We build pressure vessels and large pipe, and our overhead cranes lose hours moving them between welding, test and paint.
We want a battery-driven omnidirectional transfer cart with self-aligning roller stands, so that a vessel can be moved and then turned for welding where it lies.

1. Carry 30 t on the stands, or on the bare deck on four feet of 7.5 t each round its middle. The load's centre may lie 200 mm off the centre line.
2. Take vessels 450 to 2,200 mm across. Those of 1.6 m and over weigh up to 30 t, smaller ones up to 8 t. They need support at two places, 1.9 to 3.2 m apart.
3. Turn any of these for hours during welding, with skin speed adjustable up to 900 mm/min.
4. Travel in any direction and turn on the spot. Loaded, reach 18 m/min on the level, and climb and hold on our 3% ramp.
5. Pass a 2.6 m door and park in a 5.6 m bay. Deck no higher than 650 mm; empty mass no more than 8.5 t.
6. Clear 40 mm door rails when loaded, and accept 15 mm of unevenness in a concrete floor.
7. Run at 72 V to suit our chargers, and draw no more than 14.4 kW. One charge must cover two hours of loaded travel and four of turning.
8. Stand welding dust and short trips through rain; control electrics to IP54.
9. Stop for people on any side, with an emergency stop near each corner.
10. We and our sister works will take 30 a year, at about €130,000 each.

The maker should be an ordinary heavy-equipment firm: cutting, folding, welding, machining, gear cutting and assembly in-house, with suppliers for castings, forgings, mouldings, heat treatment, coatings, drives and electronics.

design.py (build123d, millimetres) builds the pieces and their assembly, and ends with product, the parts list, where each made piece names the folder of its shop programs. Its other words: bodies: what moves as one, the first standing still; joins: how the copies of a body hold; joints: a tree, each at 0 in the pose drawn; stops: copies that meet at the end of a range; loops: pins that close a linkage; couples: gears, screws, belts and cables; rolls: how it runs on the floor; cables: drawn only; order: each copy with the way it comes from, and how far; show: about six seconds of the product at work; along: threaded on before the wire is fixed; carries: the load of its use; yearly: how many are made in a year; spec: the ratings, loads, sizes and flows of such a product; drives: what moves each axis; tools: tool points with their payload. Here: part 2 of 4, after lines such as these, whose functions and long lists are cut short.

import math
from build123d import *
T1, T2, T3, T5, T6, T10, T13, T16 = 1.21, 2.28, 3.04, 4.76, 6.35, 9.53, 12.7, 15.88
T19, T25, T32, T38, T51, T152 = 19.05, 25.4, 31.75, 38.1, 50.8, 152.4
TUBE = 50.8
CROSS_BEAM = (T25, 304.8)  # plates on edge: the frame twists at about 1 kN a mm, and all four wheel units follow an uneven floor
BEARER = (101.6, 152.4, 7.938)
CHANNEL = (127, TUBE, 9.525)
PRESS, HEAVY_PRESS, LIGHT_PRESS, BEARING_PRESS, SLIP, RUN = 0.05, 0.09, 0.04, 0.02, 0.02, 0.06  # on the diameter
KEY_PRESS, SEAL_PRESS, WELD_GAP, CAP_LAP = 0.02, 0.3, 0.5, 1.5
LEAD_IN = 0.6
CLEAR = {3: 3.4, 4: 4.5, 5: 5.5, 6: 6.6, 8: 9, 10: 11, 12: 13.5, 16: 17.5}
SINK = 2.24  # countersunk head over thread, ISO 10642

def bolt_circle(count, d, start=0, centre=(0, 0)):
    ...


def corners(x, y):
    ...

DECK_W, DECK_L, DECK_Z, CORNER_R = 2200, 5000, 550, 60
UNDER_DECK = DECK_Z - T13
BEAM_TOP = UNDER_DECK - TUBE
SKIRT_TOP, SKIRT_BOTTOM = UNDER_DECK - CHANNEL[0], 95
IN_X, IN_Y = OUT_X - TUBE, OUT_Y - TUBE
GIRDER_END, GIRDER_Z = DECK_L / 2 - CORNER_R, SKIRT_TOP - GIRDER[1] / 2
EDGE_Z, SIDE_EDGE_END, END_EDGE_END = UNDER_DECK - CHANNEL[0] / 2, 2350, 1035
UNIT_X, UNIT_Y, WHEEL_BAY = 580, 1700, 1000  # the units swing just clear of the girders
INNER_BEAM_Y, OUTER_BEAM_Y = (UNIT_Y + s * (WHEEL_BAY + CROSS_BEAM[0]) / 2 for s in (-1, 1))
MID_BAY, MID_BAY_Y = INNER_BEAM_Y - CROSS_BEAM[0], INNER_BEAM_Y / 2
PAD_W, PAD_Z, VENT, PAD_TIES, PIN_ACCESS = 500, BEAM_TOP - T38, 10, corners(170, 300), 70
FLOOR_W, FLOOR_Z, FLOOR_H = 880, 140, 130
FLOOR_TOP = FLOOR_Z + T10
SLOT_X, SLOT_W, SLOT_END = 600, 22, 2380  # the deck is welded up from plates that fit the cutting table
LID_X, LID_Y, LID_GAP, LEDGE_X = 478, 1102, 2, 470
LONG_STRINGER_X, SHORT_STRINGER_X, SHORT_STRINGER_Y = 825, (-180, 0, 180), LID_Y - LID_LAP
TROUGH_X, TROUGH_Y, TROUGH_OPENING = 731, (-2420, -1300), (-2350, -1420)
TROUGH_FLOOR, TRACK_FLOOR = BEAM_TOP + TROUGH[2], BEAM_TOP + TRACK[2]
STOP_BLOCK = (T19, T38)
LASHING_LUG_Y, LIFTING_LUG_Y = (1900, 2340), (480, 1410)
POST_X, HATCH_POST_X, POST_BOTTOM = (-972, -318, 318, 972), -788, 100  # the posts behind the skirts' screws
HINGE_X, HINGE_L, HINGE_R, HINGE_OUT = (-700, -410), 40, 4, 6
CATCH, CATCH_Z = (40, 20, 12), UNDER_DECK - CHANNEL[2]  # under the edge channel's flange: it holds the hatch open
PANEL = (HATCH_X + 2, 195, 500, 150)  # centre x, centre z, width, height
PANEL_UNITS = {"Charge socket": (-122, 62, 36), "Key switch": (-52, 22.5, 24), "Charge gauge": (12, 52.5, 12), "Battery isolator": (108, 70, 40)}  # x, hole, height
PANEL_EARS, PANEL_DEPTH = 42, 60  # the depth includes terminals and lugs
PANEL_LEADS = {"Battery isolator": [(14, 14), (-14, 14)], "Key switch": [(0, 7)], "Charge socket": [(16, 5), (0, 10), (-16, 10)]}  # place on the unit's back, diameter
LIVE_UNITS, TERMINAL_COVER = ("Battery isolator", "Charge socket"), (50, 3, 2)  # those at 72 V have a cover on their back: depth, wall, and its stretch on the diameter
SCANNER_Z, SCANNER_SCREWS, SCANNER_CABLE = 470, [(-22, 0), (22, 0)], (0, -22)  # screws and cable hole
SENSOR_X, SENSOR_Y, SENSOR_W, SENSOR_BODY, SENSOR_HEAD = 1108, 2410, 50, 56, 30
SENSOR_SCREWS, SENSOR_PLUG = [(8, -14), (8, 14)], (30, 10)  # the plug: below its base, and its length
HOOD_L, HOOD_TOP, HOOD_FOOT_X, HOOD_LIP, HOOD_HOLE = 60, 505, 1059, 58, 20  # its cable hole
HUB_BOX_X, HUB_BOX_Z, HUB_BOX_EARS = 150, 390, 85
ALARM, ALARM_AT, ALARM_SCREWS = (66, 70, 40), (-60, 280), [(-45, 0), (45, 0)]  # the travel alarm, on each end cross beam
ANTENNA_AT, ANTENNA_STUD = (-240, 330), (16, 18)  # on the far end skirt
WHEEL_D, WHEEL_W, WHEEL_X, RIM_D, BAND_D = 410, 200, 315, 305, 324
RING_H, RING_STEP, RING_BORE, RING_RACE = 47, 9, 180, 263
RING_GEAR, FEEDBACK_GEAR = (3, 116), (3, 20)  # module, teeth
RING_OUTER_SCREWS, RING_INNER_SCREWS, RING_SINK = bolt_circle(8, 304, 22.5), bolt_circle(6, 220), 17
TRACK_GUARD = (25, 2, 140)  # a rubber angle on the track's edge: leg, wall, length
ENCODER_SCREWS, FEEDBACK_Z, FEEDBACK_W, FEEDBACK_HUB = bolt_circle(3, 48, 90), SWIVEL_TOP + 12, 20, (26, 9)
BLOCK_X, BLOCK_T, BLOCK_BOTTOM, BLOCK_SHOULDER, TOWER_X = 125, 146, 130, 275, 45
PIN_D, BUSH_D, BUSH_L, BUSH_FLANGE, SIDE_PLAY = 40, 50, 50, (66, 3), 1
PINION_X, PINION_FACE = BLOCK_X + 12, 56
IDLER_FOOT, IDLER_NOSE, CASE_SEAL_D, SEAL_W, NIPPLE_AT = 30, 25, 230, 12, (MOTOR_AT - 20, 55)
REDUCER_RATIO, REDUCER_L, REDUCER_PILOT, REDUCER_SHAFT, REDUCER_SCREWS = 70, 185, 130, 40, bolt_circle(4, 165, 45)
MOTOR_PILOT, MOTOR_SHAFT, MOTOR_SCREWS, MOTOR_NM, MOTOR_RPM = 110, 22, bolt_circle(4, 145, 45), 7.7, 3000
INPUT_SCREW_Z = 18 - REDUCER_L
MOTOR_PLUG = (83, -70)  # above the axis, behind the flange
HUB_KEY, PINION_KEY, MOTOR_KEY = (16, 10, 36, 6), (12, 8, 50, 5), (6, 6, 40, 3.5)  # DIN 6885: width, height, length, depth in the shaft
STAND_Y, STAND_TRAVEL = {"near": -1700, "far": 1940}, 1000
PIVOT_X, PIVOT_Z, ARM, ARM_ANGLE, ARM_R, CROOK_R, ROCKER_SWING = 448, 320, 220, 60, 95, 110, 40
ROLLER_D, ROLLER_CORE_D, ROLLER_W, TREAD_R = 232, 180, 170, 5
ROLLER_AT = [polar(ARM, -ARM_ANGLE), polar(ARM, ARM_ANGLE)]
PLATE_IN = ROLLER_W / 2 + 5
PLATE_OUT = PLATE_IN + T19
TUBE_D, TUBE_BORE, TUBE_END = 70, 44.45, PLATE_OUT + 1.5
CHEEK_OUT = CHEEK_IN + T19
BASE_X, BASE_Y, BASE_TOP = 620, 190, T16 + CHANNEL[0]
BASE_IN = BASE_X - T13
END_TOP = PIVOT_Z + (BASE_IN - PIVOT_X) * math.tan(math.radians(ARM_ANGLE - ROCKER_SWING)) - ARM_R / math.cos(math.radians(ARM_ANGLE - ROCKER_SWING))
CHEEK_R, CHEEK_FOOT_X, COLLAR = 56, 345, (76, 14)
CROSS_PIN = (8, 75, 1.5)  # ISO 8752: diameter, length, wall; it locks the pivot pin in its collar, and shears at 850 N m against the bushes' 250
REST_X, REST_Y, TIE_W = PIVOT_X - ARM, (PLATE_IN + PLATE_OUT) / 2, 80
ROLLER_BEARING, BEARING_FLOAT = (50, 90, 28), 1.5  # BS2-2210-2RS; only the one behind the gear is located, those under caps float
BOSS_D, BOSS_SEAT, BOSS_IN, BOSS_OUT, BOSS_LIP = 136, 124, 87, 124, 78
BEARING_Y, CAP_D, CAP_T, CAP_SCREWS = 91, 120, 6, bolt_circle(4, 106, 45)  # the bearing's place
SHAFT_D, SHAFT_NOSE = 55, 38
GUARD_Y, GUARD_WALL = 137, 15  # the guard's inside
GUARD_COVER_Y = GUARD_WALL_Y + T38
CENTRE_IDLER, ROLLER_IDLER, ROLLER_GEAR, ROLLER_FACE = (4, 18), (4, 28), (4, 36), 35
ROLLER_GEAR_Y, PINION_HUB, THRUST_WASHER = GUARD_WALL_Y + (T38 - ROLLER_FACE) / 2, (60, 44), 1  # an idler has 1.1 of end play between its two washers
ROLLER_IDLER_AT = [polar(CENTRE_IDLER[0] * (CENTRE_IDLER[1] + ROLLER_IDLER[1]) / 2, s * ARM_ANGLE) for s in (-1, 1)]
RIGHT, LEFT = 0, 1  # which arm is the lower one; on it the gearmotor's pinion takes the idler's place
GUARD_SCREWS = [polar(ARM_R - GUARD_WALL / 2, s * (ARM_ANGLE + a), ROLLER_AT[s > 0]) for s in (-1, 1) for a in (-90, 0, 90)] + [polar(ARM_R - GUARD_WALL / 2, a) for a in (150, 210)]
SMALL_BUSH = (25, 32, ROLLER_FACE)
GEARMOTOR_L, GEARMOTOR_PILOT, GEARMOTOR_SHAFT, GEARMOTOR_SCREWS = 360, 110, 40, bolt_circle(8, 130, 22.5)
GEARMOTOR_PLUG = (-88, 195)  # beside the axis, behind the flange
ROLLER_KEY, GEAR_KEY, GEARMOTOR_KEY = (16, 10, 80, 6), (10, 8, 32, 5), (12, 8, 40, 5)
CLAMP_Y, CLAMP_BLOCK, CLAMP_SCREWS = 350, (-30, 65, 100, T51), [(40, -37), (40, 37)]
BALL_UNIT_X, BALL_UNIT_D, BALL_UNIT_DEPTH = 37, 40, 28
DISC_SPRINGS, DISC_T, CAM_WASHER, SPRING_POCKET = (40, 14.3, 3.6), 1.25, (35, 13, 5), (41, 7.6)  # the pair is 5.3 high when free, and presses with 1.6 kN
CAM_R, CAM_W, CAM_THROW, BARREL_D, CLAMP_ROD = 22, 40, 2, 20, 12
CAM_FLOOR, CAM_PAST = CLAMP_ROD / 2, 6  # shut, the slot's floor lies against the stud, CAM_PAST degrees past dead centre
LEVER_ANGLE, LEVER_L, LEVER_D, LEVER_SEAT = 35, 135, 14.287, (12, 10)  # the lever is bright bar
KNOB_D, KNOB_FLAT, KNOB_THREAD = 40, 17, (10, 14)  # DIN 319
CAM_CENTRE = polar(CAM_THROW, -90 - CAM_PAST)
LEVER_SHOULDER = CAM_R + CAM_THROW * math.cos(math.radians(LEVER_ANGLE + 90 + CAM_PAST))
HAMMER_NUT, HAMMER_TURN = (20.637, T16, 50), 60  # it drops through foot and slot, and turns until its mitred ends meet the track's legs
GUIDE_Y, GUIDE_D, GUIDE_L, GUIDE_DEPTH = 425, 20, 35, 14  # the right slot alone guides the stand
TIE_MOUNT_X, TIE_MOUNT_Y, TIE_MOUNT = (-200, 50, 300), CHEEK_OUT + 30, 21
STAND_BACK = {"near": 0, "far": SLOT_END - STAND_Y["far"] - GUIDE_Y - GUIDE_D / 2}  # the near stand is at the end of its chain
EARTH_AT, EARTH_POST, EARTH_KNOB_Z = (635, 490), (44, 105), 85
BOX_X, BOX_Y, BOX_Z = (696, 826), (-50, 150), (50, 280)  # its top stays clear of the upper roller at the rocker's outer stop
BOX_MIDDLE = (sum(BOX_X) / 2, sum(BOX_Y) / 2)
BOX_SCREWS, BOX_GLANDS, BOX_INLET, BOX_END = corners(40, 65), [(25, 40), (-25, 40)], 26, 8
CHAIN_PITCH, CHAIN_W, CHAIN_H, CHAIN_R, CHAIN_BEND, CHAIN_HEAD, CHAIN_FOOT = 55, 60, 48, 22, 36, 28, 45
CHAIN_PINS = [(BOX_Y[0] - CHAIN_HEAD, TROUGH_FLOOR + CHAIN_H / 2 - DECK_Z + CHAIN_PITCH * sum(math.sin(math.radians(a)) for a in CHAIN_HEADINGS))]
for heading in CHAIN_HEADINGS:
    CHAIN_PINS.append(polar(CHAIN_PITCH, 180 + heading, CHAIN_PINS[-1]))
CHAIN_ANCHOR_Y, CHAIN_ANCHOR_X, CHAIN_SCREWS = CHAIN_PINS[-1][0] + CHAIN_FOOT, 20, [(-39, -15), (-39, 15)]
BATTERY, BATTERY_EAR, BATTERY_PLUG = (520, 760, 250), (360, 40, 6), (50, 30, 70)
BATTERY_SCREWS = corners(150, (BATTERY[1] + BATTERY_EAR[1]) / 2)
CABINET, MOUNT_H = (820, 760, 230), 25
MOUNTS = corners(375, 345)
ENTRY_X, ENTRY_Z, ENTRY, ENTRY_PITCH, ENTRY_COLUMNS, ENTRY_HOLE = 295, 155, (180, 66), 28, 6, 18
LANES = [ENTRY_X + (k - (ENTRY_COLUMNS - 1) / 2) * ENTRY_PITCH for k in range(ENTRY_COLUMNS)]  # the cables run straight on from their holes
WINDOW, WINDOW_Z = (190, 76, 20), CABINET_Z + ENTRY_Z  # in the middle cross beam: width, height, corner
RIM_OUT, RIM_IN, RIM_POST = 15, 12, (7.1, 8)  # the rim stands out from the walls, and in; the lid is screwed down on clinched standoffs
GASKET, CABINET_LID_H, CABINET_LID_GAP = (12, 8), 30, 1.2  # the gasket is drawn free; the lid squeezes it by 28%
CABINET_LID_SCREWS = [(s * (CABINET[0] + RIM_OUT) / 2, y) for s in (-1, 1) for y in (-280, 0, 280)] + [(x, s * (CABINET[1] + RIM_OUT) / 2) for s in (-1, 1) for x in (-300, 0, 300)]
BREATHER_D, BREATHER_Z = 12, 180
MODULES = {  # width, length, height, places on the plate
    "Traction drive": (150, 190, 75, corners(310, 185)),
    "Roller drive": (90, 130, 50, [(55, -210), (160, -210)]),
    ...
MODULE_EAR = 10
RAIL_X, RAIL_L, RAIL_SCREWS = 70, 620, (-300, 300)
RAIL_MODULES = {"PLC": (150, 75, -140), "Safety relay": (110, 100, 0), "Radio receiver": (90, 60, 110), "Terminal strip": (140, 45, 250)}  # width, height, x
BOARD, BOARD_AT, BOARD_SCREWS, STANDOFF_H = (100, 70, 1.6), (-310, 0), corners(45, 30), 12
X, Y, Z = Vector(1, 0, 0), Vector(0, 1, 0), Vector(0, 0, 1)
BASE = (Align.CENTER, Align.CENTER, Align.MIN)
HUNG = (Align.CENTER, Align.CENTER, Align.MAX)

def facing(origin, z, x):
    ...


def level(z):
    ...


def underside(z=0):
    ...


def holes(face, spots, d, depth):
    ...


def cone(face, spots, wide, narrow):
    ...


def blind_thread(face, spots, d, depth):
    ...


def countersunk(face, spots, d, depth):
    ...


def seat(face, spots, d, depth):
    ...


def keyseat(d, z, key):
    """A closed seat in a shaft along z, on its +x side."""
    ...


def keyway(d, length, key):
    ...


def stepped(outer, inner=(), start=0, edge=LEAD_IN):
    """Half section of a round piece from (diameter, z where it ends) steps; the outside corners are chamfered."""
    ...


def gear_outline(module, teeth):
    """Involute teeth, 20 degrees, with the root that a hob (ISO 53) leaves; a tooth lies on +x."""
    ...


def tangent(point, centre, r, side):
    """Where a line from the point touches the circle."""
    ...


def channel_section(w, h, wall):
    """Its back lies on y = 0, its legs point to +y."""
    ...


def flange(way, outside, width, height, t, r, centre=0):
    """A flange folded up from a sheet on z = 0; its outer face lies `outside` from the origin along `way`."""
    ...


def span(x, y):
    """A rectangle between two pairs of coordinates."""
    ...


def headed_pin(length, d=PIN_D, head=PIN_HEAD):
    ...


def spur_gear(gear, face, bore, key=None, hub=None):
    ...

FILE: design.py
def make_stand_beam():
    with BuildPart() as beam:
        extrude(channel_section(*CHANNEL), amount=BASE_IN, both=True)
    return beam.part


def make_stand_cheek():
    """Drawn from the pivot, +x outward."""
    heel, shoulder = (CHEEK_FOOT_X - PIVOT_X, BASE_TOP - PIVOT_Z), (BASE_IN - PIVOT_X, END_TOP - PIVOT_Z - 12)
    with BuildPart() as cheek:
        with BuildSketch():
            Polygon(heel, (heel[0], T16 - PIVOT_Z), (shoulder[0], T16 - PIVOT_Z), shoulder, tangent(shoulder, (0, 0), CHEEK_R, 1), tangent(heel, (0, 0), CHEEK_R, -1), align=None)
            Circle(CHEEK_R)
        extrude(amount=T19)
        seat(level(T19), [(0, 0)], PIN_D, T19)
    return cheek.part


def make_pivot_collar():
    with BuildPart() as collar:
        revolve(stepped([COLLAR]), Axis.Z)
        seat(level(COLLAR[1]), [(0, 0)], PIN_D, COLLAR[1])
        holes(facing((COLLAR[0] / 2, 0, COLLAR[1] / 2), X, Y), [(0, 0)], CROSS_PIN[0], COLLAR[0])
    return collar.part


def make_stand_end():
    shoulder = END_TOP - 30
    with BuildPart() as end:
        with BuildSketch():
            Polygon((-BASE_Y, T16), (BASE_Y, T16), (BASE_Y, shoulder), (CHEEK_OUT, END_TOP), (-CHEEK_OUT, END_TOP), (-BASE_Y, shoulder), align=None)
        extrude(amount=T13)
    return end.part


def make_stand_tie():
    with BuildPart() as tie:
        Box(TIE_W, 2 * CHEEK_OUT, T25, align=BASE)
        holes(level(T25), [(0, -REST_Y), (0, REST_Y)], 16, T25)
    return tie.part


def make_cheek_rib():
    with BuildPart() as rib:
        with BuildSketch():
            Polygon((0, 0), (CHANNEL[1] - 4, 0), (8, 125), (0, 125), align=None)
        extrude(amount=T10)
    return rib.part


def make_beam_rib():
    with BuildPart() as rib:
        extrude(span((0, CHANNEL[1] - CHANNEL[2] - 4), (0, CHANNEL[0] - 2 * CHANNEL[2])), amount=T10)
    return rib.part


def make_box_shelf():
    with BuildPart() as shelf:
        extrude(span((BASE_X, BOX_X[1] - 5), (BOX_Y[0] + 10, BOX_Y[1] - 10)), amount=T10)
        holes(Pos(*BOX_MIDDLE, T10), BOX_SCREWS, CLEAR[6], T10)
    return shelf.part


def make_earth_post():
    with BuildPart() as post:
        revolve(stepped([EARTH_POST], edge=1.5), Axis.Z)
        blind_thread(underside(), [(0, 0)], 12, 22)
        holes(facing((EARTH_POST[0] / 2, 0, EARTH_KNOB_Z), X, Y), [(0, 0)], 10, EARTH_POST[0])
    return post.part


def make_clamp_block():
    x0, x1, long, high = CLAMP_BLOCK
    with BuildPart() as block:
        with BuildSketch() as outline:
            add(span((x0, x1), (-long / 2, long / 2)))
            fillet(outline.vertices(), 8)
        extrude(amount=T51)
        holes(level(high), [(0, 0)], CLEAR[CLAMP_ROD], high)
        holes(level(high), [(0, 0)], *SPRING_POCKET)
        holes(level(high), CLAMP_SCREWS, CLEAR[8], high)
        seat(underside(), [(BALL_UNIT_X, 0)], BALL_UNIT_D, BALL_UNIT_DEPTH)
    return block.part


def make_clamp_cam():
    """Drawn from its barrel, shut; the stud hangs along -y."""
    with BuildPart() as cam:
        with Locations(CAM_CENTRE):
            Cylinder(CAM_R, CAM_W)
        holes(level(CAM_W / 2), [(0, 0)], BARREL_D, CAM_W)
        with Locations((CAM_FLOOR, 0)):
            Box(2 * CAM_R, 3 * CAM_R, CLEAR[CLAMP_ROD], align=(Align.MAX, Align.CENTER, Align.CENTER), mode=Mode.SUBTRACT)
        holes(Rot(0, 0, LEVER_ANGLE) * facing((CAM_R, 0, 0), X, Y), [(0, 0)], LEVER_SEAT[0], CAM_R - BARREL_D / 2 + 3)
    return cam.part


def make_clamp_lever():
    """Drawn from the cam's barrel outward."""
    steps = [(LEVER_SEAT[0] + LIGHT_PRESS, LEVER_SHOULDER), (LEVER_D, LEVER_L - KNOB_FLAT), (KNOB_THREAD[0], LEVER_L - KNOB_FLAT + KNOB_THREAD[1])]
    with BuildPart() as lever:
        revolve(stepped(steps, start=LEVER_SHOULDER - LEVER_SEAT[1]), Axis.Z)
    return lever.part


def make_clamp_barrel():
    with BuildPart() as barrel:
        revolve(stepped([(BARREL_D - RUN, CAM_W / 2)], start=-CAM_W / 2), Axis.Z)
        holes(facing((0, BARREL_D / 2, 0), Y, X), [(0, 0)], CLAMP_ROD, BARREL_D)
    return barrel.part


def make_hammer_nut():
    wide, thick, long = HAMMER_NUT
    mitre = wide / 2 / math.tan(math.radians(HAMMER_TURN))
    with BuildPart() as nut:
        with BuildSketch(Plane.XZ):
            Polygon(*[(i * wide / 2, j * long / 2 + i * mitre) for i, j in ((-1, -1), (1, -1), (1, 1), (-1, 1))], align=None)
        extrude(amount=thick / 2, both=True)
        holes(facing((0, thick / 2, 0), Y, X), [(0, 0)], CLAMP_ROD, thick)
    return nut.part


# ================================================================ rockers (drawn from the pivot, +x between the arms; round pieces: z from the rocker's middle)
def rocker_outline(inset=0):
    with BuildSketch() as outline:
        for s, at in zip((-1, 1), ROLLER_AT):
            with Locations((at[0] / 2, at[1] / 2)):
                SlotCenterToCenter(ARM, 2 * (ARM_R - inset), rotation=s * ARM_ANGLE)
        fillet([v for v in outline.vertices() if v.X > 0 and abs(v.Y) < 1], CROOK_R + inset)
    return outline.sketch


def make_rocker_plate():
    with BuildPart() as plate:
        extrude(rocker_outline(), amount=T19)
        holes(level(T19), ROLLER_AT, BOSS_SEAT + WELD_GAP, T19)
        holes(level(T19), [(0, 0)], TUBE_D + WELD_GAP, T19)
    return plate.part


def make_rocker_web():
    with BuildPart() as web:
        Box(115, 2 * PLATE_IN, T10, align=BASE)
    return web.part


def make_pivot_tube():
    with BuildPart() as tube:
        revolve(stepped([(TUBE_D, -PLATE_IN), (TUBE_D + 8, PLATE_IN), (TUBE_D, TUBE_END)], start=-TUBE_END), Axis.Z)
        holes(level(TUBE_END), [(0, 0)], TUBE_BORE, 2 * TUBE_END)
        for end in (level(TUBE_END), underside(-TUBE_END)):
            seat(end, [(0, 0)], BUSH_D, BUSH_L)
    return tube.part


def make_pivot_pin():
    with BuildPart() as pin:
        add(headed_pin(2 * CHEEK_OUT + COLLAR[1]))
        holes(facing((PIN_D / 2, 0, -COLLAR[1] / 2), X, Y), [(0, 0)], CROSS_PIN[0], PIN_D)
    return pin.part


def bearing_boss(end, lip):
    with BuildPart() as boss:
        revolve(stepped([(BOSS_SEAT, PLATE_OUT), (BOSS_D, end)], [*lip, (ROLLER_BEARING[1], end)], start=BOSS_IN), Axis.Z)
        blind_thread(level(end), CAP_SCREWS, 6, 14)
    return boss.part


def make_bearing_boss():
    return bearing_boss(BOSS_OUT, [])


def make_guard_boss():
    return bearing_boss(GUARD_Y, [(BOSS_LIP, BEARING_Y)])


def make_bearing_cap():
    start = BEARING_Y + ROLLER_BEARING[2] + BEARING_FLOAT
    with BuildPart() as cap:
        revolve(stepped([(ROLLER_BEARING[1] - 0.1, BOSS_OUT), (CAP_D, BOSS_OUT + CAP_T)], [(BOSS_LIP, BOSS_OUT), (0, BOSS_OUT + CAP_T)], start=start), Axis.Z)
        holes(level(BOSS_OUT + CAP_T), CAP_SCREWS, CLEAR[6], CAP_T)
    return cap.part


def make_bearing_spacer():
    with BuildPart() as spacer:
        revolve(stepped([(ROLLER_BEARING[1] - 0.1, GUARD_Y)], [(BOSS_LIP, GUARD_Y)], start=BEARING_Y + ROLLER_BEARING[2]), Axis.Z)
    return spacer.part


def make_roller_spacer():
    with BuildPart() as spacer:
        revolve(stepped([(64, BEARING_Y)], [(SHAFT_D + 0.1, BEARING_Y)], start=ROLLER_W / 2), Axis.Z)
    return spacer.part


def make_roller_core():
    with BuildPart() as core:
        revolve(stepped([(ROLLER_CORE_D, ROLLER_W)], [(SHAFT_D, ROLLER_W)], edge=0), Axis.Z)
        for face in (level(ROLLER_W), underside()):
            cone(face, [(0, 0)], SHAFT_D + 2 * LEAD_IN, SHAFT_D)
        keyway(SHAFT_D, ROLLER_W, ROLLER_KEY)
    return core.part


def make_roller_tread():
    with BuildPart() as tread:
        revolve(stepped([(ROLLER_D, ROLLER_W)], [(ROLLER_CORE_D, ROLLER_W)], edge=0), Axis.Z)
        fillet([e for e in tread.edges().filter_by(GeomType.CIRCLE) if e.radius > ROLLER_D / 2 - 1], TREAD_R)
    return tread.part


def roller_shaft(rear):
    journal = ROLLER_BEARING[0] + BEARING_PRESS
    with BuildPart() as shaft:
        revolve(stepped([(journal, -BEARING_Y), (SHAFT_D - SLIP, BEARING_Y), *rear], start=-BEARING_Y - ROLLER_BEARING[2]), Axis.Z)
        keyseat(SHAFT_D, 0, ROLLER_KEY)
    return shaft.part


def make_idle_shaft():
    return roller_shaft([(ROLLER_BEARING[0] + BEARING_PRESS, BEARING_Y + ROLLER_BEARING[2])])


def make_driven_shaft():
    rear = [(ROLLER_BEARING[0] + BEARING_PRESS, BEARING_Y + ROLLER_BEARING[2] + 1), (48, ROLLER_GEAR_Y), (SHAFT_NOSE + PRESS, ROLLER_GEAR_Y + ROLLER_FACE)]
    with BuildPart() as shaft:
        add(roller_shaft(rear))
        keyseat(SHAFT_NOSE, ROLLER_GEAR_Y + ROLLER_FACE / 2, GEAR_KEY)
    return shaft.part


def guard_boss_screws():
    return [(x + u, y + v) for x, y in ROLLER_AT for u, v in CAP_SCREWS]


def guard_plate(lower):
    with BuildPart() as plate:
        extrude(rocker_outline(), amount=T10)
        holes(level(T10), ROLLER_AT, 52, T10)
        holes(level(T10), [(0, 0), ROLLER_IDLER_AT[1 - lower]], 20, T10)
        countersunk(level(T10), guard_boss_screws(), 6, T10)
        holes(level(T10), GUARD_SCREWS, 6, T10)
    return plate.part


def make_right_guard_plate():
    return guard_plate(RIGHT)


def make_left_guard_plate():
    return guard_plate(LEFT)


def make_guard_wall():
    with BuildPart() as wall:
        extrude(rocker_outline(), amount=T38)
        extrude(rocker_outline(GUARD_WALL), amount=T38, mode=Mode.SUBTRACT)
        holes(level(T38), GUARD_SCREWS, CLEAR[6], T38)
    return wall.part


def guard_cover(lower):
    motor = Pos(*ROLLER_IDLER_AT[lower])
    with BuildPart() as cover:
        extrude(rocker_outline(), amount=T13)
        seat(motor * level(T13), [(0, 0)], GEARMOTOR_PILOT, T13)
        holes(level(T13), [(0, 0), ROLLER_IDLER_AT[1 - lower]], 16, T13)
        countersunk(motor * underside(), GEARMOTOR_SCREWS, 8, T13)
        countersunk(level(T13), GUARD_SCREWS, 6, T13)
    return cover.part


def make_right_guard_cover():
    return guard_cover(RIGHT)


def make_left_guard_cover():
    return guard_cover(LEFT)


def make_roller_idler_pin():
    with BuildPart() as pin:
        revolve(stepped([(20 + PRESS, 0), (SMALL_BUSH[0] - RUN, T38), (16 - RUN, T38 + T13 - 1)], start=0.5 - T10), Axis.Z)
    return pin.part


def make_roller_gear():
    return spur_gear(ROLLER_GEAR, ROLLER_FACE, SHAFT_NOSE, GEAR_KEY)


def make_roller_idler():
    return spur_gear(ROLLER_IDLER, ROLLER_FACE, SMALL_BUSH[1])


def make_centre_idler():
    return spur_gear(CENTRE_IDLER, ROLLER_FACE, SMALL_BUSH[1])


def make_roller_pinion():
    return spur_gear(ROLLER_IDLER, ROLLER_FACE, GEARMOTOR_SHAFT, GEARMOTOR_KEY, PINION_HUB)


# ================================================================ cabinet
def make_cabinet():
    """Floor and end walls in one; the sides and the rim are welded on all round."""
    w, l, h = CABINET
    with BuildPart() as cabinet:
        Box(w - 2 * T2, l - 4 * T2, T2, align=BASE)
        for way in (Y, -Y):
            flange(way, l / 2, w - 2 * T2, h, T2, T2)
        holes(level(T2), MOUNTS, CLEAR[8], T2)  # the rubber mounts shut these
        with Locations(*[(x, y, ENTRY_Z) for x, y in corners(ENTRY_X, l / 2)]):
            Box(ENTRY[0], 4 * T2, ENTRY[1], mode=Mode.SUBTRACT)
    return cabinet.part


def make_cabinet_side():
    with BuildPart() as side:
        with BuildSketch() as outline:
            Rectangle(*CABINET[1:], align=(Align.CENTER, Align.MIN))
            fillet(outline.vertices().group_by(Axis.Y)[0], 2 * T2)
        extrude(amount=T2)
        holes(level(T2), [(0, BREATHER_Z)], BREATHER_D + 0.2, T2)
    return side.part


def cabinet_outline(beyond):
    return [size + 2 * beyond for size in CABINET[:2]]


def make_cabinet_rim():
    with BuildPart() as rim:
        with BuildSketch():
            RectangleRounded(*cabinet_outline(RIM_OUT), 5)
            RectangleRounded(*cabinet_outline(-RIM_IN), 3, mode=Mode.SUBTRACT)
        extrude(amount=T2)
        holes(level(T2), CABINET_LID_SCREWS, RIM_POST[0], T2)
    return rim.part


def make_cabinet_lid():
    """Drawn upside down. Its flanges are drip edges; their open corners and its screws lie outside the gasket."""
    w, l = cabinet_outline(RIM_OUT + CABINET_LID_GAP + T2)
    with BuildPart() as lid:
        Box(w - 4 * T2, l - 4 * T2, T2, align=BASE)
        for way, outside, width in ((X, w, l), (-X, w, l), (Y, l, w), (-Y, l, w)):
            flange(way, outside / 2, width - 4 * T2 - 6, CABINET_LID_H, T2, T2)
        holes(level(T2), CABINET_LID_SCREWS, CLEAR[5], T2)
    return lid.part


def module_screws(name, at=(0, 0)):
    return [(at[0], at[1] + s * (MODULES[name][1] / 2 + MODULE_EAR)) for s in (-1, 1)]


def make_mounting_plate():
    threads = [spot for name in MODULES for at in MODULES[name][3] for spot in module_screws(name, at)] + [(RAIL_X + x, 0) for x in RAIL_SCREWS]
    with BuildPart() as plate:
        Box(CABINET[0] - 30, CABINET[1] - 30, T6, align=BASE)
        holes(level(T6), MOUNTS, CLEAR[8], T6)
        holes(level(T6), threads, 5, T6)
        holes(Pos(*BOARD_AT, T6), BOARD_SCREWS, 3, T6)
    return plate.part


def make_supply_board():
    with BuildPart() as board:
        Box(*BOARD, align=BASE)
        holes(level(BOARD[2]), BOARD_SCREWS, 3.2, BOARD[2])
    return board.part


# ================================================================ bought parts
def hexagon(across_flats, z=0):
    with BuildSketch(Plane.XY.offset(z)) as outline:
        RegularPolygon(across_flats / 2, 6, major_radius=False)
    return outline.sketch


def make_screw(standard, d, length):
    key = {3: 2.5, 4: 3, 5: 4, 6: 5, 8: 6, 10: 8, 12: 10, 16: 14}[d]
    with BuildPart() as screw:
        revolve(stepped([(d, 0)], start=-length, edge=0), Axis.Z)
        if standard == "ISO4762":
            Cylinder({3: 5.5, 4: 7, 5: 8.5, 6: 10, 8: 13, 10: 16, 12: 18, 16: 24}[d] / 2, d, align=BASE)
            extrude(hexagon(key, d), amount=-0.55 * d, mode=Mode.SUBTRACT)
        elif standard == "ISO7380":
            Cone({4: 7.6, 5: 9.5, 6: 10.5}[d] / 2, 0.5 * d, 0.55 * d, align=BASE)
            extrude(hexagon(0.66 * d, 0.55 * d), amount=-0.35 * d, mode=Mode.SUBTRACT)
        elif standard == "ISO10642":
            Cone(d / 2, SINK * d / 2, (SINK - 1) * d / 2, align=HUNG)
            extrude(hexagon(0.66 * d), amount=-0.44 * d, mode=Mode.SUBTRACT)
        elif standard == "ISO4017":
            extrude(hexagon(1.5 * d), amount=0.625 * d)
        elif standard == "ISO4026":
            extrude(hexagon(d / 2), amount=-0.6 * d, mode=Mode.SUBTRACT)
    return screw.part


def make_lock_nut(d):
    with BuildPart() as nut:
        extrude(hexagon(1.5 * d), amount=d / 2)
        holes(level(d / 2), [(0, 0)], d, d / 2)
    return nut.part


def make_round(outer, inner=(), start=0, edge=LEAD_IN):
    with BuildPart() as part:
        revolve(stepped(outer, inner, start, edge), Axis.Z)
    return part.part


def make_bearing_ring(bearing, outer):
    bore, outside, wide = bearing
    race = bore + 0.6 * (outside - bore)
    if outer:
        return make_round([(outside, wide)], [(race + 0.1, 4.95), (race + 6.1, wide - 4.95), (race + 0.1, wide)])
    return make_round([(race, 5), (race + 6, wide - 5), (race, wide)], [(bore, wide)], edge=2)  # with its rollers


def make_lip_seal(bore, outside):
    return make_round([(outside + SEAL_PRESS, SEAL_W)], [(bore, 3), (bore + 4, SEAL_W)], edge=0.5)


def make_key(key):
    """It lies in a shaft along z, on the floor of its seat at x = 0."""
    with BuildPart() as part:
        with BuildSketch(Plane((0, 0, 0), x_dir=Z, z_dir=X)):
            SlotOverall(key[2] - 0.1, key[0])
        extrude(amount=key[1])
    return part.part


def make_tyre():
    with BuildPart() as tyre:
        revolve(stepped([(WHEEL_D, WHEEL_W / 2)], [(BAND_D, WHEEL_W / 2)], start=-WHEEL_W / 2, edge=0), Axis.Z)
        with BuildSketch(Plane.XZ):
            for s in (-1, 1):
                Polygon(*[(WHEEL_D / 2 - r, s * (WHEEL_W / 2 - z)) for r, z in ((0, 0), (0, 15), (35, 0))][::s], align=None)
        revolve(axis=Axis.Z, mode=Mode.SUBTRACT)
    return tyre.part


def make_slewing_outer():
    with BuildPart() as ring:
        extrude(gear_outline(*RING_GEAR), amount=RING_H, dir=Z)
        holes(level(RING_H), [(0, 0)], RING_RACE + 0.1, RING_H)
        holes(level(RING_H - 12), [(0, 0)], RING_RACE + 10.1, 14.1)  # raceway
        holes(underside(), RING_OUTER_SCREWS, CLEAR[16], RING_H)
        holes(underside(), RING_OUTER_SCREWS, 26, RING_SINK)
    return ring.part

def make_slewing_inner():
    race = RING_H + RING_STEP - 12.05
    with BuildPart() as ring:
        revolve(stepped([(RING_RACE, race - 14), (RING_RACE + 10, race), (RING_RACE, RING_H)], [(RING_BORE, RING_H)], edge=0), Axis.Z)
        holes(level(RING_H), RING_INNER_SCREWS, CLEAR[16], RING_H)
        holes(level(RING_H), RING_INNER_SCREWS, 26, RING_SINK)
    return ring.part


def make_flanged_bush(bore=PIN_D, outside=BUSH_D, length=BUSH_L, collar=BUSH_FLANGE):
    """Its flange lies on z = 0."""
    return make_round([(outside + PRESS, 0), collar], [(bore, collar[1])], start=collar[1] - length)


def make_grease_nipple():
    """DIN 71412 A, M10 x 1."""
    with BuildPart() as nipple:
        revolve(stepped([(10, 0), (5, 8), (6.5, 11)], start=-5.5), Axis.Z)
        extrude(hexagon(11), amount=4)
    return nipple.part


def make_window_liner():
    with BuildPart() as liner:
        with BuildSketch():
            RectangleRounded(WINDOW[0] + 1, WINDOW[1] + 1, WINDOW[2] + 0.5)
            RectangleRounded(WINDOW[0] - 6, WINDOW[1] - 6, WINDOW[2] - 3, mode=Mode.SUBTRACT)
        extrude(amount=CROSS_BEAM[0])
    return liner.part


def make_track_guard():
    """Its inside corner lies along z."""
    leg, wall, long = TRACK_GUARD
    with BuildPart() as guard:
        with BuildSketch() as section:
            add(span((-wall, leg - wall), (-wall, leg - wall)))
            fillet(min(section.vertices(), key=lambda v: v.X + v.Y), wall)
            add(span((0, leg), (0, leg)), mode=Mode.SUBTRACT)
        extrude(amount=long / 2, both=True)
    return guard.part


def make_spring_pin():
    d, long, wall = CROSS_PIN
    with BuildPart() as pin:
        revolve(stepped([(d + PRESS, long / 2)], [(d - 2 * wall, long / 2)], start=-long / 2, edge=0.5), Axis.Z)
        Box(d, 1, long, align=(Align.MIN, Align.CENTER, Align.CENTER), mode=Mode.SUBTRACT)
    return pin.part


def make_encoder():
    with BuildPart() as encoder:
        revolve(stepped([(58, 0), (36, 10)], [(0, -30), (10.1, 10)], start=-50), Axis.Z)
        holes(level(0), ENCODER_SCREWS, 4, 12)
    return encoder.part


def square_flange(size, corner, z, thick):
    with BuildSketch(Plane.XY.offset(z)) as outline:
        Rectangle(size, size)
        chamfer(outline.vertices(), corner)
    extrude(outline.sketch, amount=-thick)


def make_reducer():
    with BuildPart() as case:
        revolve(stepped([(120, -140), (138, 0), (REDUCER_PILOT - 0.04, 10)], start=-REDUCER_L + 1), Axis.Z)
        square_flange(142, 8, 0, 22)
        square_flange(130, 8, 30 - REDUCER_L, 30)
        holes(level(10), [(0, 0)], 50.1, REDUCER_L + 10)
        holes(underside(-REDUCER_L), [(0, 0)], MOTOR_PILOT, 6)
        holes(facing((0, 65, INPUT_SCREW_Z), Y, X), [(0, 0)], 10, 65)  # for the key of the set screw
        holes(level(0), REDUCER_SCREWS, 10, 22)
        holes(underside(-REDUCER_L), MOTOR_SCREWS, 8, 20)
    return case.part


def make_reducer_output():
    shoulder = PINION_X - BLOCK_X
    with BuildPart() as shaft:
        revolve(stepped([(50, shoulder), (REDUCER_SHAFT + BEARING_PRESS, shoulder + PINION_FACE)], start=-100), Axis.Z)
        keyseat(REDUCER_SHAFT, shoulder + PINION_FACE / 2, PINION_KEY)
    return shaft.part


def make_reducer_input():
    with BuildPart() as sun:
        revolve(stepped([(50, -100.5)], [(MOTOR_SHAFT + 0.02, -125), (0, -100.5)], start=8 - REDUCER_L), Axis.Z)
        holes(facing((0, 25, INPUT_SCREW_Z), Y, X), [(0, 0)], 8, 25)
        with Locations(level(-REDUCER_L)):
            keyway(MOTOR_SHAFT, REDUCER_L - 125, MOTOR_KEY)
    return sun.part


def make_motor_rotor():
    with BuildPart() as rotor:
        revolve(stepped([(MOTOR_SHAFT, -139.9), (70, -25.1), (MOTOR_SHAFT, 55)], start=-230), Axis.Z)
        add(Pos(MOTOR_SHAFT / 2 - MOTOR_KEY[3], 0, 32) * make_key(MOTOR_KEY))
    return rotor.part


def make_motor_stator():
    with BuildPart() as stator:
        square_flange(130, 8, 0, 13)
        square_flange(130, 40, -13, 152)
        Cylinder(MOTOR_PILOT / 2 - 0.02, 5, align=BASE)
        with Locations((0, 60, MOTOR_PLUG[1])):
            Box(70, 40, 60, align=(Align.CENTER, Align.MIN, Align.MAX))  # plug housing
        with Locations(*[(s * 65, y, -90) for s in (-1, 1) for y in (-14, 0, 14)]):
            Box(8, 5, 120, mode=Mode.SUBTRACT)  # cooling grooves
        holes(level(5), [(0, 0)], MOTOR_SHAFT + 0.1, 170)
        holes(level(-25), [(0, 0)], 71, 115)
        holes(level(0), MOTOR_SCREWS, CLEAR[8], 13)
    return stator.part


def make_gearmotor():
    """Its flange lies on z = 0, the shaft points to -z."""
    with BuildPart() as case:
        steps = [(GEARMOTOR_PILOT - 0.04, 0), (156, 16), (108, 45), (146, 125), (126, GEARMOTOR_L - 100)]
        revolve(stepped(steps, [(45.1, 100), (0, GEARMOTOR_L - 100)], start=-4, edge=2), Axis.Z)
        with Locations((0, 0, GEARMOTOR_PLUG[1])):
            with PolarLocations(63, 16, start_angle=11.25):
                Box(12, 4, 105)  # cooling fins
        with Locations((-56, 0, GEARMOTOR_PLUG[1])):
            Box(50, 70, 70, align=(Align.MAX, Align.CENTER, Align.CENTER))  # terminal box
        holes(level(16), GEARMOTOR_SCREWS, 8, 16)
    return case.part


def make_gearmotor_shaft():
    end = ROLLER_GEAR_Y - GUARD_COVER_Y - T13
    with BuildPart() as shaft:
        revolve(stepped([(GEARMOTOR_SHAFT + PRESS, end + PINION_HUB[1]), (45, 99.9)], start=end), Axis.Z)
        keyseat(GEARMOTOR_SHAFT, end + PINION_HUB[1] / 2, GEARMOTOR_KEY)
    return shaft.part


def make_fan_cowl():
    with BuildPart() as cowl:
        revolve(stepped([(140, GEARMOTOR_L)], [(126, GEARMOTOR_L - 10), (0, GEARMOTOR_L)], start=GEARMOTOR_L - 108, edge=0), Axis.Z)
        fillet(cowl.edges().sort_by(Axis.Z)[-1], 12)
        holes(level(GEARMOTOR_L), bolt_circle(12, 90) + bolt_circle(6, 46), 10, 10)
    return cowl.part


def make_ball_unit():
    with BuildPart() as unit:
        revolve(stepped([(BALL_UNIT_D + BEARING_PRESS, T16 + BALL_UNIT_DEPTH)], start=3), Axis.Z)
        with Locations((0, 0, 11)):
            Sphere(11)
    return unit.part


def make_lever_knob():
    with BuildPart() as knob:
        Sphere(KNOB_D / 2)
        holes(level(-KNOB_FLAT), [(0, 0)], KNOB_D, KNOB_D)
        holes(underside(-KNOB_FLAT), [(0, 0)], KNOB_THREAD[0], KNOB_THREAD[1] + 3)
    return knob.part


def make_disc_springs():
    """Two in series, rim to rim, as fitted."""
    outside, bore, high = DISC_SPRINGS
    lower = [(bore / 2, DISC_T), (bore / 2, 0), (bore / 2 + 1.5, 0), (outside / 2, high / 2 - DISC_T)]
    with BuildPart() as pair:
        with BuildSketch(Plane.XZ):
            Polygon(*lower, *[(r, high - z) for r, z in lower[::-1]], (outside / 2 - 1.5, high / 2), align=None)
        revolve(axis=Axis.Z)
    return pair.part


def make_gland():
    with BuildPart() as gland:
        revolve(stepped([(16, 0), (15.2, 5.5), (21.2, 20), (18, 25)], start=-8), Axis.Z)
        extrude(hexagon(19), amount=3.5)
        holes(level(25), [(0, 0)], 9.5, 33)
    return gland.part


def make_tie_mount():
    with BuildPart() as mount:
        Box(TIE_MOUNT, TIE_MOUNT, 4, align=BASE)
        Box(5, 13, TIE_MOUNT - 3, align=BASE)
        holes(facing((2.5, 0, TIE_MOUNT / 2), X, Y), [(0, 0)], 9.5, 5)
    return mount.part


def make_star_knob():
    with BuildPart() as knob:
        revolve(stepped([(10, 0), (24, 30), (56, 52)], start=-25, edge=1), Axis.Z)
        holes(level(52), bolt_circle(5, 66), 22, 22)
    return knob.part


def make_terminal_box(wired):
    """It stands on z = 0; the lid closes its +x side."""
    w, l, h = (b - a for a, b in (BOX_X, BOX_Y, BOX_Z))
    inlet = facing((TROUGH_X - BOX_MIDDLE[0], -l / 2, CHAIN_PINS[0][1] - BOX_Z[0]), -Y, Z)
    with BuildPart() as box:
        extrude(span((-w / 2, w / 2 - 12), (-l / 2, l / 2)), amount=h)
        extrude(Pos(0, 0, 12) * span((3 - w / 2, w / 2), (BOX_END - l / 2, l / 2 - BOX_END)), amount=h - 15, mode=Mode.SUBTRACT)
        holes(underside(), BOX_SCREWS, 6, 10)
        if wired:
            holes(inlet, [(0, 0)], BOX_INLET, BOX_END)
            holes(inlet, CHAIN_SCREWS, 5, BOX_END)
            holes(facing((0, l / 2, 0), Y, -X), BOX_GLANDS, 16, BOX_END)
    return box.part


def make_terminal_box_lid():
    w, l, h = (b - a for a, b in (BOX_X, BOX_Y, BOX_Z))
    with BuildPart() as lid:
        extrude(span((w / 2 - 12, w / 2), (-l / 2, l / 2)), amount=h)
        chamfer(lid.faces().sort_by(Axis.X)[-1].edges(), 4)
    return lid.part


def make_box_terminals():
    with BuildPart() as strip:
        extrude(Pos(0, 0, 12) * span((-45, 45), (-20, 20)), amount=45)
        holes(level(57), [(x, y) for x in range(-36, 37, 12) for y in (-10, 10)], 5, 4)
    return strip.part


def chain_pins():
    """The narrow end of a link, about the origin; the link runs on along +x."""
    with BuildPart() as end:
        Cylinder(CHAIN_R, CHAIN_W - 6.4)
        Box(CHAIN_R + 1, 20, CHAIN_W - 6.4, align=(Align.MIN, Align.CENTER, Align.CENTER))
        Cylinder(8, CHAIN_W)
        Cylinder(6, CHAIN_W, mode=Mode.SUBTRACT)
        Box(3 * CHAIN_R, CHAIN_H, CHAIN_W - 12, mode=Mode.SUBTRACT)
    return end.part


def chain_eyes():
    """The wide end of a link, about the origin; the link comes from -x."""
    with BuildPart() as end:
        Cylinder(CHAIN_R, CHAIN_W)
        Box(CHAIN_R + 2, 20, CHAIN_W, align=(Align.MAX, Align.CENTER, Align.CENTER))
        Cylinder(8.1, CHAIN_W, mode=Mode.SUBTRACT)
        Box(3 * CHAIN_R, CHAIN_H, CHAIN_W - 6, mode=Mode.SUBTRACT)
    return end.part


def make_chain_link():
    with BuildPart() as link:
        with Locations((CHAIN_PITCH / 2, 0)):
            Box(CHAIN_PITCH - 2 * CHAIN_R - 1, CHAIN_H, CHAIN_W)
            Box(CHAIN_PITCH, CHAIN_H - 10, CHAIN_W - 12, mode=Mode.SUBTRACT)
        add([chain_pins(), Pos(CHAIN_PITCH, 0) * chain_eyes()])
    return link.part


def make_chain_head():
    """Its +y points down."""
    with BuildPart() as head:
        extrude(span((-CHAIN_HEAD, 5 - CHAIN_HEAD), (-20, 10 - CHAIN_SCREWS[0][0])), amount=CHAIN_W / 2, both=True)
        holes(facing((5 - CHAIN_HEAD, 0, 0), X, -Y), [(0, 0)], 22, 5)
        holes(facing((5 - CHAIN_HEAD, 0, 0), X, -Y), CHAIN_SCREWS, CLEAR[5], 5)
        add(chain_eyes())
    return head.part


def make_chain_anchor():
    with BuildPart() as anchor:
        extrude(span((CHAIN_R + 0.5, CHAIN_R + 8), (-CHAIN_H / 2, 10)), amount=CHAIN_W / 2, both=True)
        Box(4 * CHAIN_R, CHAIN_H, CHAIN_W - 12, mode=Mode.SUBTRACT)
        extrude(span((CHAIN_R + 0.5, CHAIN_FOOT + 12), (-CHAIN_H / 2, 4 - CHAIN_H / 2)), amount=CHAIN_W / 2, both=True)
        holes(facing((CHAIN_FOOT, 4 - CHAIN_H / 2, 0), Y, Z), [(s * CHAIN_ANCHOR_X, 0) for s in (-1, 1)], CLEAR[6], 4)
        add(chain_pins())
    return anchor.part


def make_hinge_half(fixed):
    """The pin lies along x; the skirt is HINGE_OUT behind it, along -z."""
    s = 1 if fixed else -1
    back = HINGE_OUT if fixed else HINGE_OUT - T1
    with BuildPart() as half:
        with Locations(facing((s * 0.1, 0, 0), s * X, Y)):
            Cylinder(HINGE_R, HINGE_L / 2, align=BASE)
        extrude(Pos(0, 0, -back) * span((s * 0.1, s * (HINGE_L / 2 + 0.1)), (0, s * (7 if fixed else 16))), amount=3.5)
        with Locations(facing((0.1, 0, 0), -X, Y)):
            Cylinder(2 if fixed else 2.05, 16 if fixed else 17, align=BASE, mode=Mode.ADD if fixed else Mode.SUBTRACT)
    return half.part


def make_lamp():
    with BuildPart() as lamp:
        revolve(stepped([(20, 0), (52, 42)], start=-22, edge=0), Axis.Z)
        fillet(lamp.edges().sort_by(Axis.Z)[-1], 16)
    return lamp.part


def make_scanner():
    """Its back lies on z = 0; it hangs head up, the window above the body."""
    with BuildPart() as scanner:
        for low, high, inset in ((-42, -33, 0), (-33, -31, 1.5), (-31, 8, 0)):  # base, seam, body
            with BuildSketch(Plane.XZ.offset(-high)) as outline:
                Rectangle(60 - 2 * inset, 58 - inset, align=(Align.CENTER, Align.MIN))
                fillet(outline.vertices().group_by(Axis.Y)[-1], 20 - inset)
            extrude(amount=high - low)
        with Locations(facing((0, 8, 30), Y, X)):
            Cone(22, 28, 40, align=BASE)
        holes(underside(), SCANNER_SCREWS, 5, 10)
    return scanner.part


def make_corner_sensor():
    """Its base lies on z = 0, its plug points to -x; the cone is its window."""
    with BuildPart() as sensor:
        Box(SENSOR_W, SENSOR_W, SENSOR_BODY, align=BASE)
        chamfer(sensor.edges().group_by(Axis.Z)[0], 3)
        with Locations((0, 0, SENSOR_BODY)):
            Cone(24, 21, SENSOR_HEAD, align=BASE)
        with Locations(facing((-SENSOR_W / 2, 0, SENSOR_PLUG[0]), -X, Y)):
            Cylinder(6, SENSOR_PLUG[1], align=BASE)
        holes(underside(), SENSOR_SCREWS, 5, 10)
    return sensor.part


def make_sensor_hub():
    with BuildPart() as hub:
        Box(2 * HUB_BOX_EARS + 20, 30, 5, align=BASE)
        Box(2 * HUB_BOX_EARS - 20, 70, 25, align=BASE)
        with GridLocations(36, 36, 4, 2):
            Cylinder(7, 35, align=BASE)  # M12 sockets
        holes(level(5), [(-HUB_BOX_EARS, 0), (HUB_BOX_EARS, 0)], CLEAR[5], 5)
    return hub.part


def make_travel_alarm():
    with BuildPart() as alarm:
        Box(2 * ALARM_SCREWS[1][0] + 20, 30, 5, align=BASE)
        Box(*ALARM, align=BASE)
        holes(level(ALARM[2]), bolt_circle(6, 36) + [(0, 0)], 10, 6)  # sound outlets
        holes(level(5), ALARM_SCREWS, CLEAR[5], 5)
    return alarm.part


def make_antenna():
    with BuildPart() as antenna:
        revolve(stepped([(ANTENNA_STUD[0], 0), (54, 15)], start=-ANTENNA_STUD[1], edge=0), Axis.Z)
        fillet(antenna.edges().sort_by(Axis.Z)[-1], 8)
    return antenna.part


def make_hatch_catch():
    """It hangs from z = 0; its poles lie on y = 0."""
    with BuildPart() as catch:
        Box(*CATCH, align=(Align.CENTER, Align.MIN, Align.MAX))
    return catch.part


def panel_body(name):
    return PANEL_UNITS[name][1] - 0.5


def make_panel_unit(name):
    body, front = panel_body(name), PANEL_UNITS[name][2]
    with BuildPart() as unit:
        with BuildSketch():
            RectangleRounded(max(body + 14, 40), 2 * PANEL_EARS + 18, 6)
        extrude(amount=5)
        revolve(stepped([(body, 5), (max(body, 30), front)], start=-PANEL_DEPTH), Axis.Z)
        holes(level(5), [(0, -PANEL_EARS), (0, PANEL_EARS)], CLEAR[5], 5)
    return unit.part


def make_terminal_cover(name):
    """It grips a panel unit's body and its leads, and shuts in the live terminals."""
    deep, wall, stretch = TERMINAL_COVER
    bore = panel_body(name) - stretch
    with BuildPart() as cover:
        revolve(stepped([(bore + 2 * wall, deep)], [(0, 0), (bore, deep)], start=-wall), Axis.Z)
        for x, d in PANEL_LEADS[name]:
            holes(level(0), [(x, 0)], d, wall)
    return cover.part


def make_battery():
    """A sealed steel case; the power plug and the signal plug are at its -y end."""
    with BuildPart() as battery:
        Box(*BATTERY, align=BASE)
        Box(BATTERY_EAR[0], BATTERY[1] + 2 * BATTERY_EAR[1], BATTERY_EAR[2], align=BASE)
        holes(level(BATTERY_EAR[2]), BATTERY_SCREWS, CLEAR[10], BATTERY_EAR[2])
        with Locations(*[(s * LANES[0], -BATTERY[1] / 2, WINDOW_Z - FLOOR_TOP) for s in (-1, 1)]):
            Box(*BATTERY_PLUG, align=(Align.CENTER, Align.MAX, Align.CENTER))
        with Locations(level(BATTERY[2])):
            with Locations((0, 100 - BATTERY[1] / 2)):
                Box(90, 60, 20, align=BASE)  # service plug, with the fuse
            with GridLocations(BATTERY[0] - 60, BATTERY[1] - 60, 2, 2):
                Cylinder(15, 6, align=BASE)  # bosses for lifting eyes
    return battery.part


def make_module(name):
    w, l, h, _ = MODULES[name]
    with BuildPart() as module:
        Box(w, l + 4 * MODULE_EAR, 4, align=BASE)
        Box(w, l, h - 10, align=BASE)
        with GridLocations(0, l - 24, 1, 2):
            Box(w - 10, 20, h, align=BASE)  # terminal rows
        if name.endswith("drive") or name == "Converter":
            with Locations((0, 0, h - 10)), GridLocations(12, 0, w // 12 - 1, 1):
                Box(6, l - 60, 8, align=HUNG, mode=Mode.SUBTRACT)  # cooling grooves
        holes(level(4), module_screws(name), CLEAR[5], 4)
    return module.part


def make_rail():
    """Top-hat rail 35 x 7.5, EN 60715."""
    with BuildPart() as rail:
        Box(RAIL_L, 27, 7.5, align=BASE)
        with Locations((0, 0, 7.5)):
            Box(RAIL_L, 35, 1, align=HUNG)
            Box(RAIL_L, 25, 6.5, align=HUNG, mode=Mode.SUBTRACT)
        holes(level(1), [(x, 0) for x in RAIL_SCREWS], CLEAR[5], 1)
    return rail.part


def make_rail_module(name):
    w, h, _ = RAIL_MODULES[name]
    with BuildPart() as module:
        with Locations((0, 0, 4)):
            Box(w, 90, h - 19, align=BASE)
            Box(w, 48, h - 4, align=BASE)
        with Locations((0, 0, 7.5)):
            Box(w, 35, 1, align=HUNG, mode=Mode.SUBTRACT)  # its clip round the rail
            Box(w, 33.6, 4, align=HUNG, mode=Mode.SUBTRACT)
    return module.part


def entry_holes():
    return [(x - ENTRY_X, s * ENTRY_PITCH / 2) for s in (1, -1) for x in LANES]


def make_cable_entry():
    with BuildPart() as entry:
        Box(ENTRY[0] + 10, ENTRY[1] + 10, 4, align=BASE)
        Box(*ENTRY, T2, align=HUNG)
        with Locations((0, 0, -T2)):
            Box(ENTRY[0] + 2, ENTRY[1] + 2, 2, align=HUNG)
        holes(level(4), entry_holes(), ENTRY_HOLE, 10)
    return entry.part


def make_entry_seal(d=0):
    """It shuts one way of a cable entry round a cable of that diameter; without one it is a plug."""
    return make_round([(ENTRY_HOLE + SEAL_PRESS, 4)], [(d, 4)], start=-4, edge=0.3)


def make_cabinet_gasket():
    with BuildPart() as gasket:
        with BuildSketch():
            RectangleRounded(*cabinet_outline(GASKET[0] - RIM_IN), 3 + GASKET[0])
            RectangleRounded(*cabinet_outline(-RIM_IN), 3, mode=Mode.SUBTRACT)
        extrude(amount=GASKET[1])
    return gasket.part


def make_standoff():
    with BuildPart() as standoff:
        extrude(hexagon(5.5), amount=STANDOFF_H)
        Cylinder(1.5, 4, align=HUNG)
        holes(level(STANDOFF_H), [(0, 0)], 3, 8)
    return standoff.part


# ================================================================ putting it together
AT, BODIES, SCREWS, WAYS = {}, {"frame": []}, {}, {}
JOINS, JOINTS, STOPS, LOOPS, COUPLES, DRIVES, CABLES, WHEELS = ([] for _ in range(8))
SCREW_NAMES = {"ISO4762": "Cap screw", "ISO7380": "Button screw", "ISO10642": "Countersunk screw", "ISO4017": "Rest bolt", "ISO4026": "Set screw", "ROD": "Stud"}
# Screws and studs are fitted with threadlocker, gear cases with grease and sealing compound; none of these is drawn
AS_DRAWN, TURNED, FLIP = Location(), Rot(0, 0, 180), Rot(180, 0, 0)
BOTH = (AS_DRAWN, TURNED)
# Each wheel unit: its end of the cart, and its hand. A unit's own -x points inboard, so the second of an end is turned round.
UNITS = {"near right unit": (0, 1), "near left unit": (0, -1), "far left unit": (1, 1), "far right unit": (1, -1)}


def unit_frame(end, hand):
    return BOTH[end] * Pos(hand * UNIT_X, -UNIT_Y) * BOTH[hand < 0]


def hood_frame(end, hand):
    return BOTH[end] * facing((hand * SENSOR_X, -SENSOR_Y, HOOD_TOP), -Z, hand * X)


def point(frame, x=0, y=0, z=0):
    return [round(v, 3) for v in (frame * Pos(x, y, z)).position]


def way(frame, v=Z):
    return [round(c, 6) for c in (frame * Pos(v)).position - frame.position]


def along_y(x, z, y=0):
    return facing((x, y, z), -Y, X)


def place(name, where, body="frame"):
    AT.setdefault(name, []).append(where)
    BODIES.setdefault(body, []).append(f"{name}-{len(AT[name])}")
    return BODIES[body][-1]


def join(a, b, how):
    JOINS.append([a, b, how])


def put(copies, direction=None, travel=0, **more):
    step = {"put": [copies] if isinstance(copies, str) else copies, **more}
    return {**step, "from": list(direction), "travel": travel} if direction else step


def group(name, steps, direction, travel, **more):
    return [{"group": name, "steps": steps}, put("@" + name, direction, travel, **more)]


def fit(name, where, direction, travel, to=(), how="weld", body="frame"):
    """Places a copy, joins it to others, and gives its name and its step."""
    copy = place(name, where, body)
    for other in [to] if isinstance(to, str) else to:
        join(copy, other, how)
    return copy, put(copy, direction, travel)


def screws(standard, d, length, face, spots=((0, 0),), body="frame", travel=0):
    name = f"{SCREW_NAMES[standard]} M{d}x{length}"
    SCREWS[name] = (standard, d, length)
    return put([place(name, face * Pos(*spot), body) for spot in spots], way(face), travel + length + 2)


def hinge(name, on, frame, axis=Z, **more):
    JOINTS.append({"name": name, "type": "hinge", "on": on, "moves": name, "at": point(frame), "axis": way(frame, axis), **more})
    return name


def couple(follows, drive, ratio, between, **more):
    COUPLES.append({"follows": follows, "drive": drive, "ratio": ratio, "between": between, **more})


def mesh(driver, phase, driven, toward):
    """The angle of a gear's first tooth, when it lies at the bearing `toward` from its driver."""
    return toward + 180 + 180 / driven[1] - (phase - toward) * driver[1] / driven[1]


class Steps(list):
    def fit(self, *args, **more):
        copy, step = fit(*args, **more)
        self.append(step)
        return copy

    def first(self, name, where, body="frame"):
        copy = place(name, where, body)
        self.append(put(copy))
        return copy

    def screws(self, *args, **more):
        self.append(screws(*args, **more))
        return self[-1]["put"]

    def bearing(self, kind, where, shaft, housing, direction, travel):
        """shaft, housing: the copy that a ring is pressed to (None: a slip fit), and its body."""
        rings = [place(f"{kind} {ring} ring", where, body) for ring, (_, body) in (("inner", shaft), ("outer", housing))]
        for ring, (copy, _) in zip(rings, (shaft, housing)):
            if copy:
                join(ring, copy, "press")
        self.append(put(rings, direction, travel))


# ---------------------------------------------------------------- frame: MIG fillet welds throughout
def weld_frame():
    s, c = Steps(), {}
    gap_z, half = BEAM_TOP + TUBE / 2, CROSS_BEAM[0] / 2
    girders = [s.first("Side girder", along_y(IN_X + TUBE / 2, GIRDER_Z))]
    girders.append(place("Side girder", TURNED * along_y(IN_X + TUBE / 2, GIRDER_Z)))
    middle = c["middle"] = s.fit("Middle cross beam", along_y(0, 0, half), Z, 400, girders)
    s.append(put(girders[1], -X, 100))
    inner = [s.fit("Cross beam", t * along_y(0, 0, half - INNER_BEAM_Y), Z, 400, girders) for t in BOTH]
    outer = [s.fit("End cross beam", t * along_y(0, 0, half - OUTER_BEAM_Y), Z, 400, girders) for t in BOTH]
    for k, t in enumerate(BOTH):
        for hand in (1, -1):
            c["pad", k, hand] = s.fit("Wheel pad", unit_frame(k, hand) * level(PAD_Z), Z, 100, [inner[k], outer[k]])
            c["steering stop", k, hand] = s.fit("Steering stop", unit_frame(k, hand) * level(PAD_Z - T10), -Z, 400, c["pad", k, hand])
        s.fit(("Cabinet floor", "Battery floor")[k], t * Pos(0, -MID_BAY_Y, FLOOR_Z), -Z, 200, [middle, inner[k]])
        for x in (-SLOT_X, SLOT_X):
            s.fit("Track bearer", t * along_y(x, BEAM_TOP - BEARER[1] / 2, -MID_BAY_Y), Z, 200, [middle, inner[k]])
    for k, t in enumerate(BOTH):
        for e in (1, -1):
            for y, beam in ((INNER_BEAM_Y, inner[k]), (OUTER_BEAM_Y, outer[k])):
                s.fit("Skid", t * facing((e * IN_X, -y, 0), -e * X, -e * Y), -Z, 200, [beam, girders[k if e > 0 else 1 - k]])
    beams = [middle, *inner, *outer]
    tracks = c["tracks"] = [s.fit("Track", t * along_y(SLOT_X, BEAM_TOP), Z, 100, [*beams, c["pad", k, 1], c["pad", 1 - k, -1]]) for k, t in enumerate(BOTH)]
    longs = [s.fit("Long stringer", t * along_y(LONG_STRINGER_X, gap_z), Z, 100, beams) for t in BOTH]
    ledges = [s.fit("Lid ledge", t * along_y(LEDGE_X, gap_z), Z, 100, [middle, *inner]) for t in BOTH]
    shorts = [[s.fit("Short stringer", t * along_y(x, gap_z, -SHORT_STRINGER_Y), Z, 100, [inner[k], outer[k]]) for x in SHORT_STRINGER_X] for k, t in enumerate(BOTH)]
    c["trough"] = s.fit("Chain trough", along_y(TROUGH_X, BEAM_TOP, TROUGH_Y[1]), Z, 100, [outer[0], c["pad", 0, 1]])
    for name, y in STAND_Y.items():
        inward = -math.copysign(1, y)
        for end, travel in enumerate((-STAND_BACK[name], STAND_TRAVEL)):
            at = y + inward * (travel + (2 * end - 1) * (GUIDE_Y + GUIDE_D / 2 + STOP_BLOCK[1] / 2))
            if abs(at) < SLOT_END:
                c["track stop", name, end] = s.fit("Track stop", Pos(SLOT_X, at, TRACK_FLOOR), Z, 100, tracks[0])
    for k, t in enumerate(BOTH):
        for end in BOTH:
            s.fit("Girder cap", t * Pos(IN_X + TUBE / 2, 0) * end * along_y(0, GIRDER_Z, -GIRDER_END), way(t * end, -Y), 10, girders[k])
            s.fit("Ledge cap", t * Pos(LEDGE_X, 0) * end * along_y(0, gap_z, -INNER_BEAM_Y - TUBE / 2), way(t * end, -Y), 10, ledges[k])
        for x, short in zip(SHORT_STRINGER_X, shorts[k]):
            s.fit("Stringer cap", t * along_y(x, gap_z, T5 - SHORT_STRINGER_Y), way(t, Y), 10, short)
    sides = [s.fit("Side channel", t * facing((IN_X, 0, EDGE_Z), Y, Z), way(t, X), 100, girders[k]) for k, t in enumerate(BOTH)]
    ends = [s.fit("End channel", t * facing((0, -IN_Y, EDGE_Z), X, Z), way(t, -Y), 100, [*tracks, *longs, *shorts[k]]) for k, t in enumerate(BOTH)]
    c["near channel"] = ends[0]
    for k, t in enumerate(BOTH):
        posts = {x: s.fit("Skirt post", t * Pos(x, -IN_Y - TUBE / 2, POST_BOTTOM), way(t, -Y), 100, ends[k]) for x in POST_X + (HATCH_POST_X,) * (k == 0)}
        if k == 0:
            s.fit("Charge panel", facing((PANEL[0], T6 - IN_Y, PANEL[1]), -Y, X), -Z, 300, [posts[HATCH_POST_X], posts[POST_X[1]]])
        s.fit("Scanner guard", t * facing((0, -IN_Y - CHANNEL[2], EDGE_Z), -Y, X), way(t, -Y), 100, ends[k])
        for e in (1, -1):
            girder = girders[k if e > 0 else 1 - k]
            shelf = s.fit("Corner shelf", t * facing((e * (DECK_W / 2 - CORNER_R), -GIRDER_END, SKIRT_TOP - T6 * (e < 0)), -e * Z, e * X), way(t, -Y), 100, [girder, ends[k]])
            s.fit("Corner post", t * facing((e * DECK_W / 2, -DECK_L / 2, (SKIRT_TOP + SKIRT_BOTTOM) / 2), Y, e * X), way(t, (e * X - Y).normalized()), 100, [girder, shelf, posts[e * POST_X[-1]]])
            c["hood", k, e] = s.fit("Sensor hood", hood_frame(k, e), Z, 100, girder)
        for name, thick, ys in (("Lashing lug", T16, LASHING_LUG_Y), ("Lifting lug", T25, LIFTING_LUG_Y)):
            for y in [e * y for y in ys for e in (-1, 1)]:
                s.fit(name, t * along_y(IN_X + CHANNEL[2], SKIRT_TOP + CHANNEL[2], y + thick / 2), way(t, X), 100, sides[k])
    for k, t in enumerate(BOTH):
        c["end deck", k] = s.fit("End deck", t * TURNED * Pos(0, SLOT_END, UNDER_DECK), Z, 50, [ends[k], *tracks])
        c["centre deck", k] = s.fit("Centre deck", t * TURNED * level(UNDER_DECK), Z, 50, [c["end deck", k], *tracks, *ledges, *shorts[k]])
    for k, t in enumerate(BOTH):
        for e in (-1, 1):
            end = c["end deck", k if e < 0 else 1 - k]
            s.fit("Trough deck" if (k, e) == (0, -1) else "Side deck", t * Pos(0, e * SLOT_END / 2, UNDER_DECK), Z, 50, [end, sides[k], longs[k], tracks[k]])
    return s, c
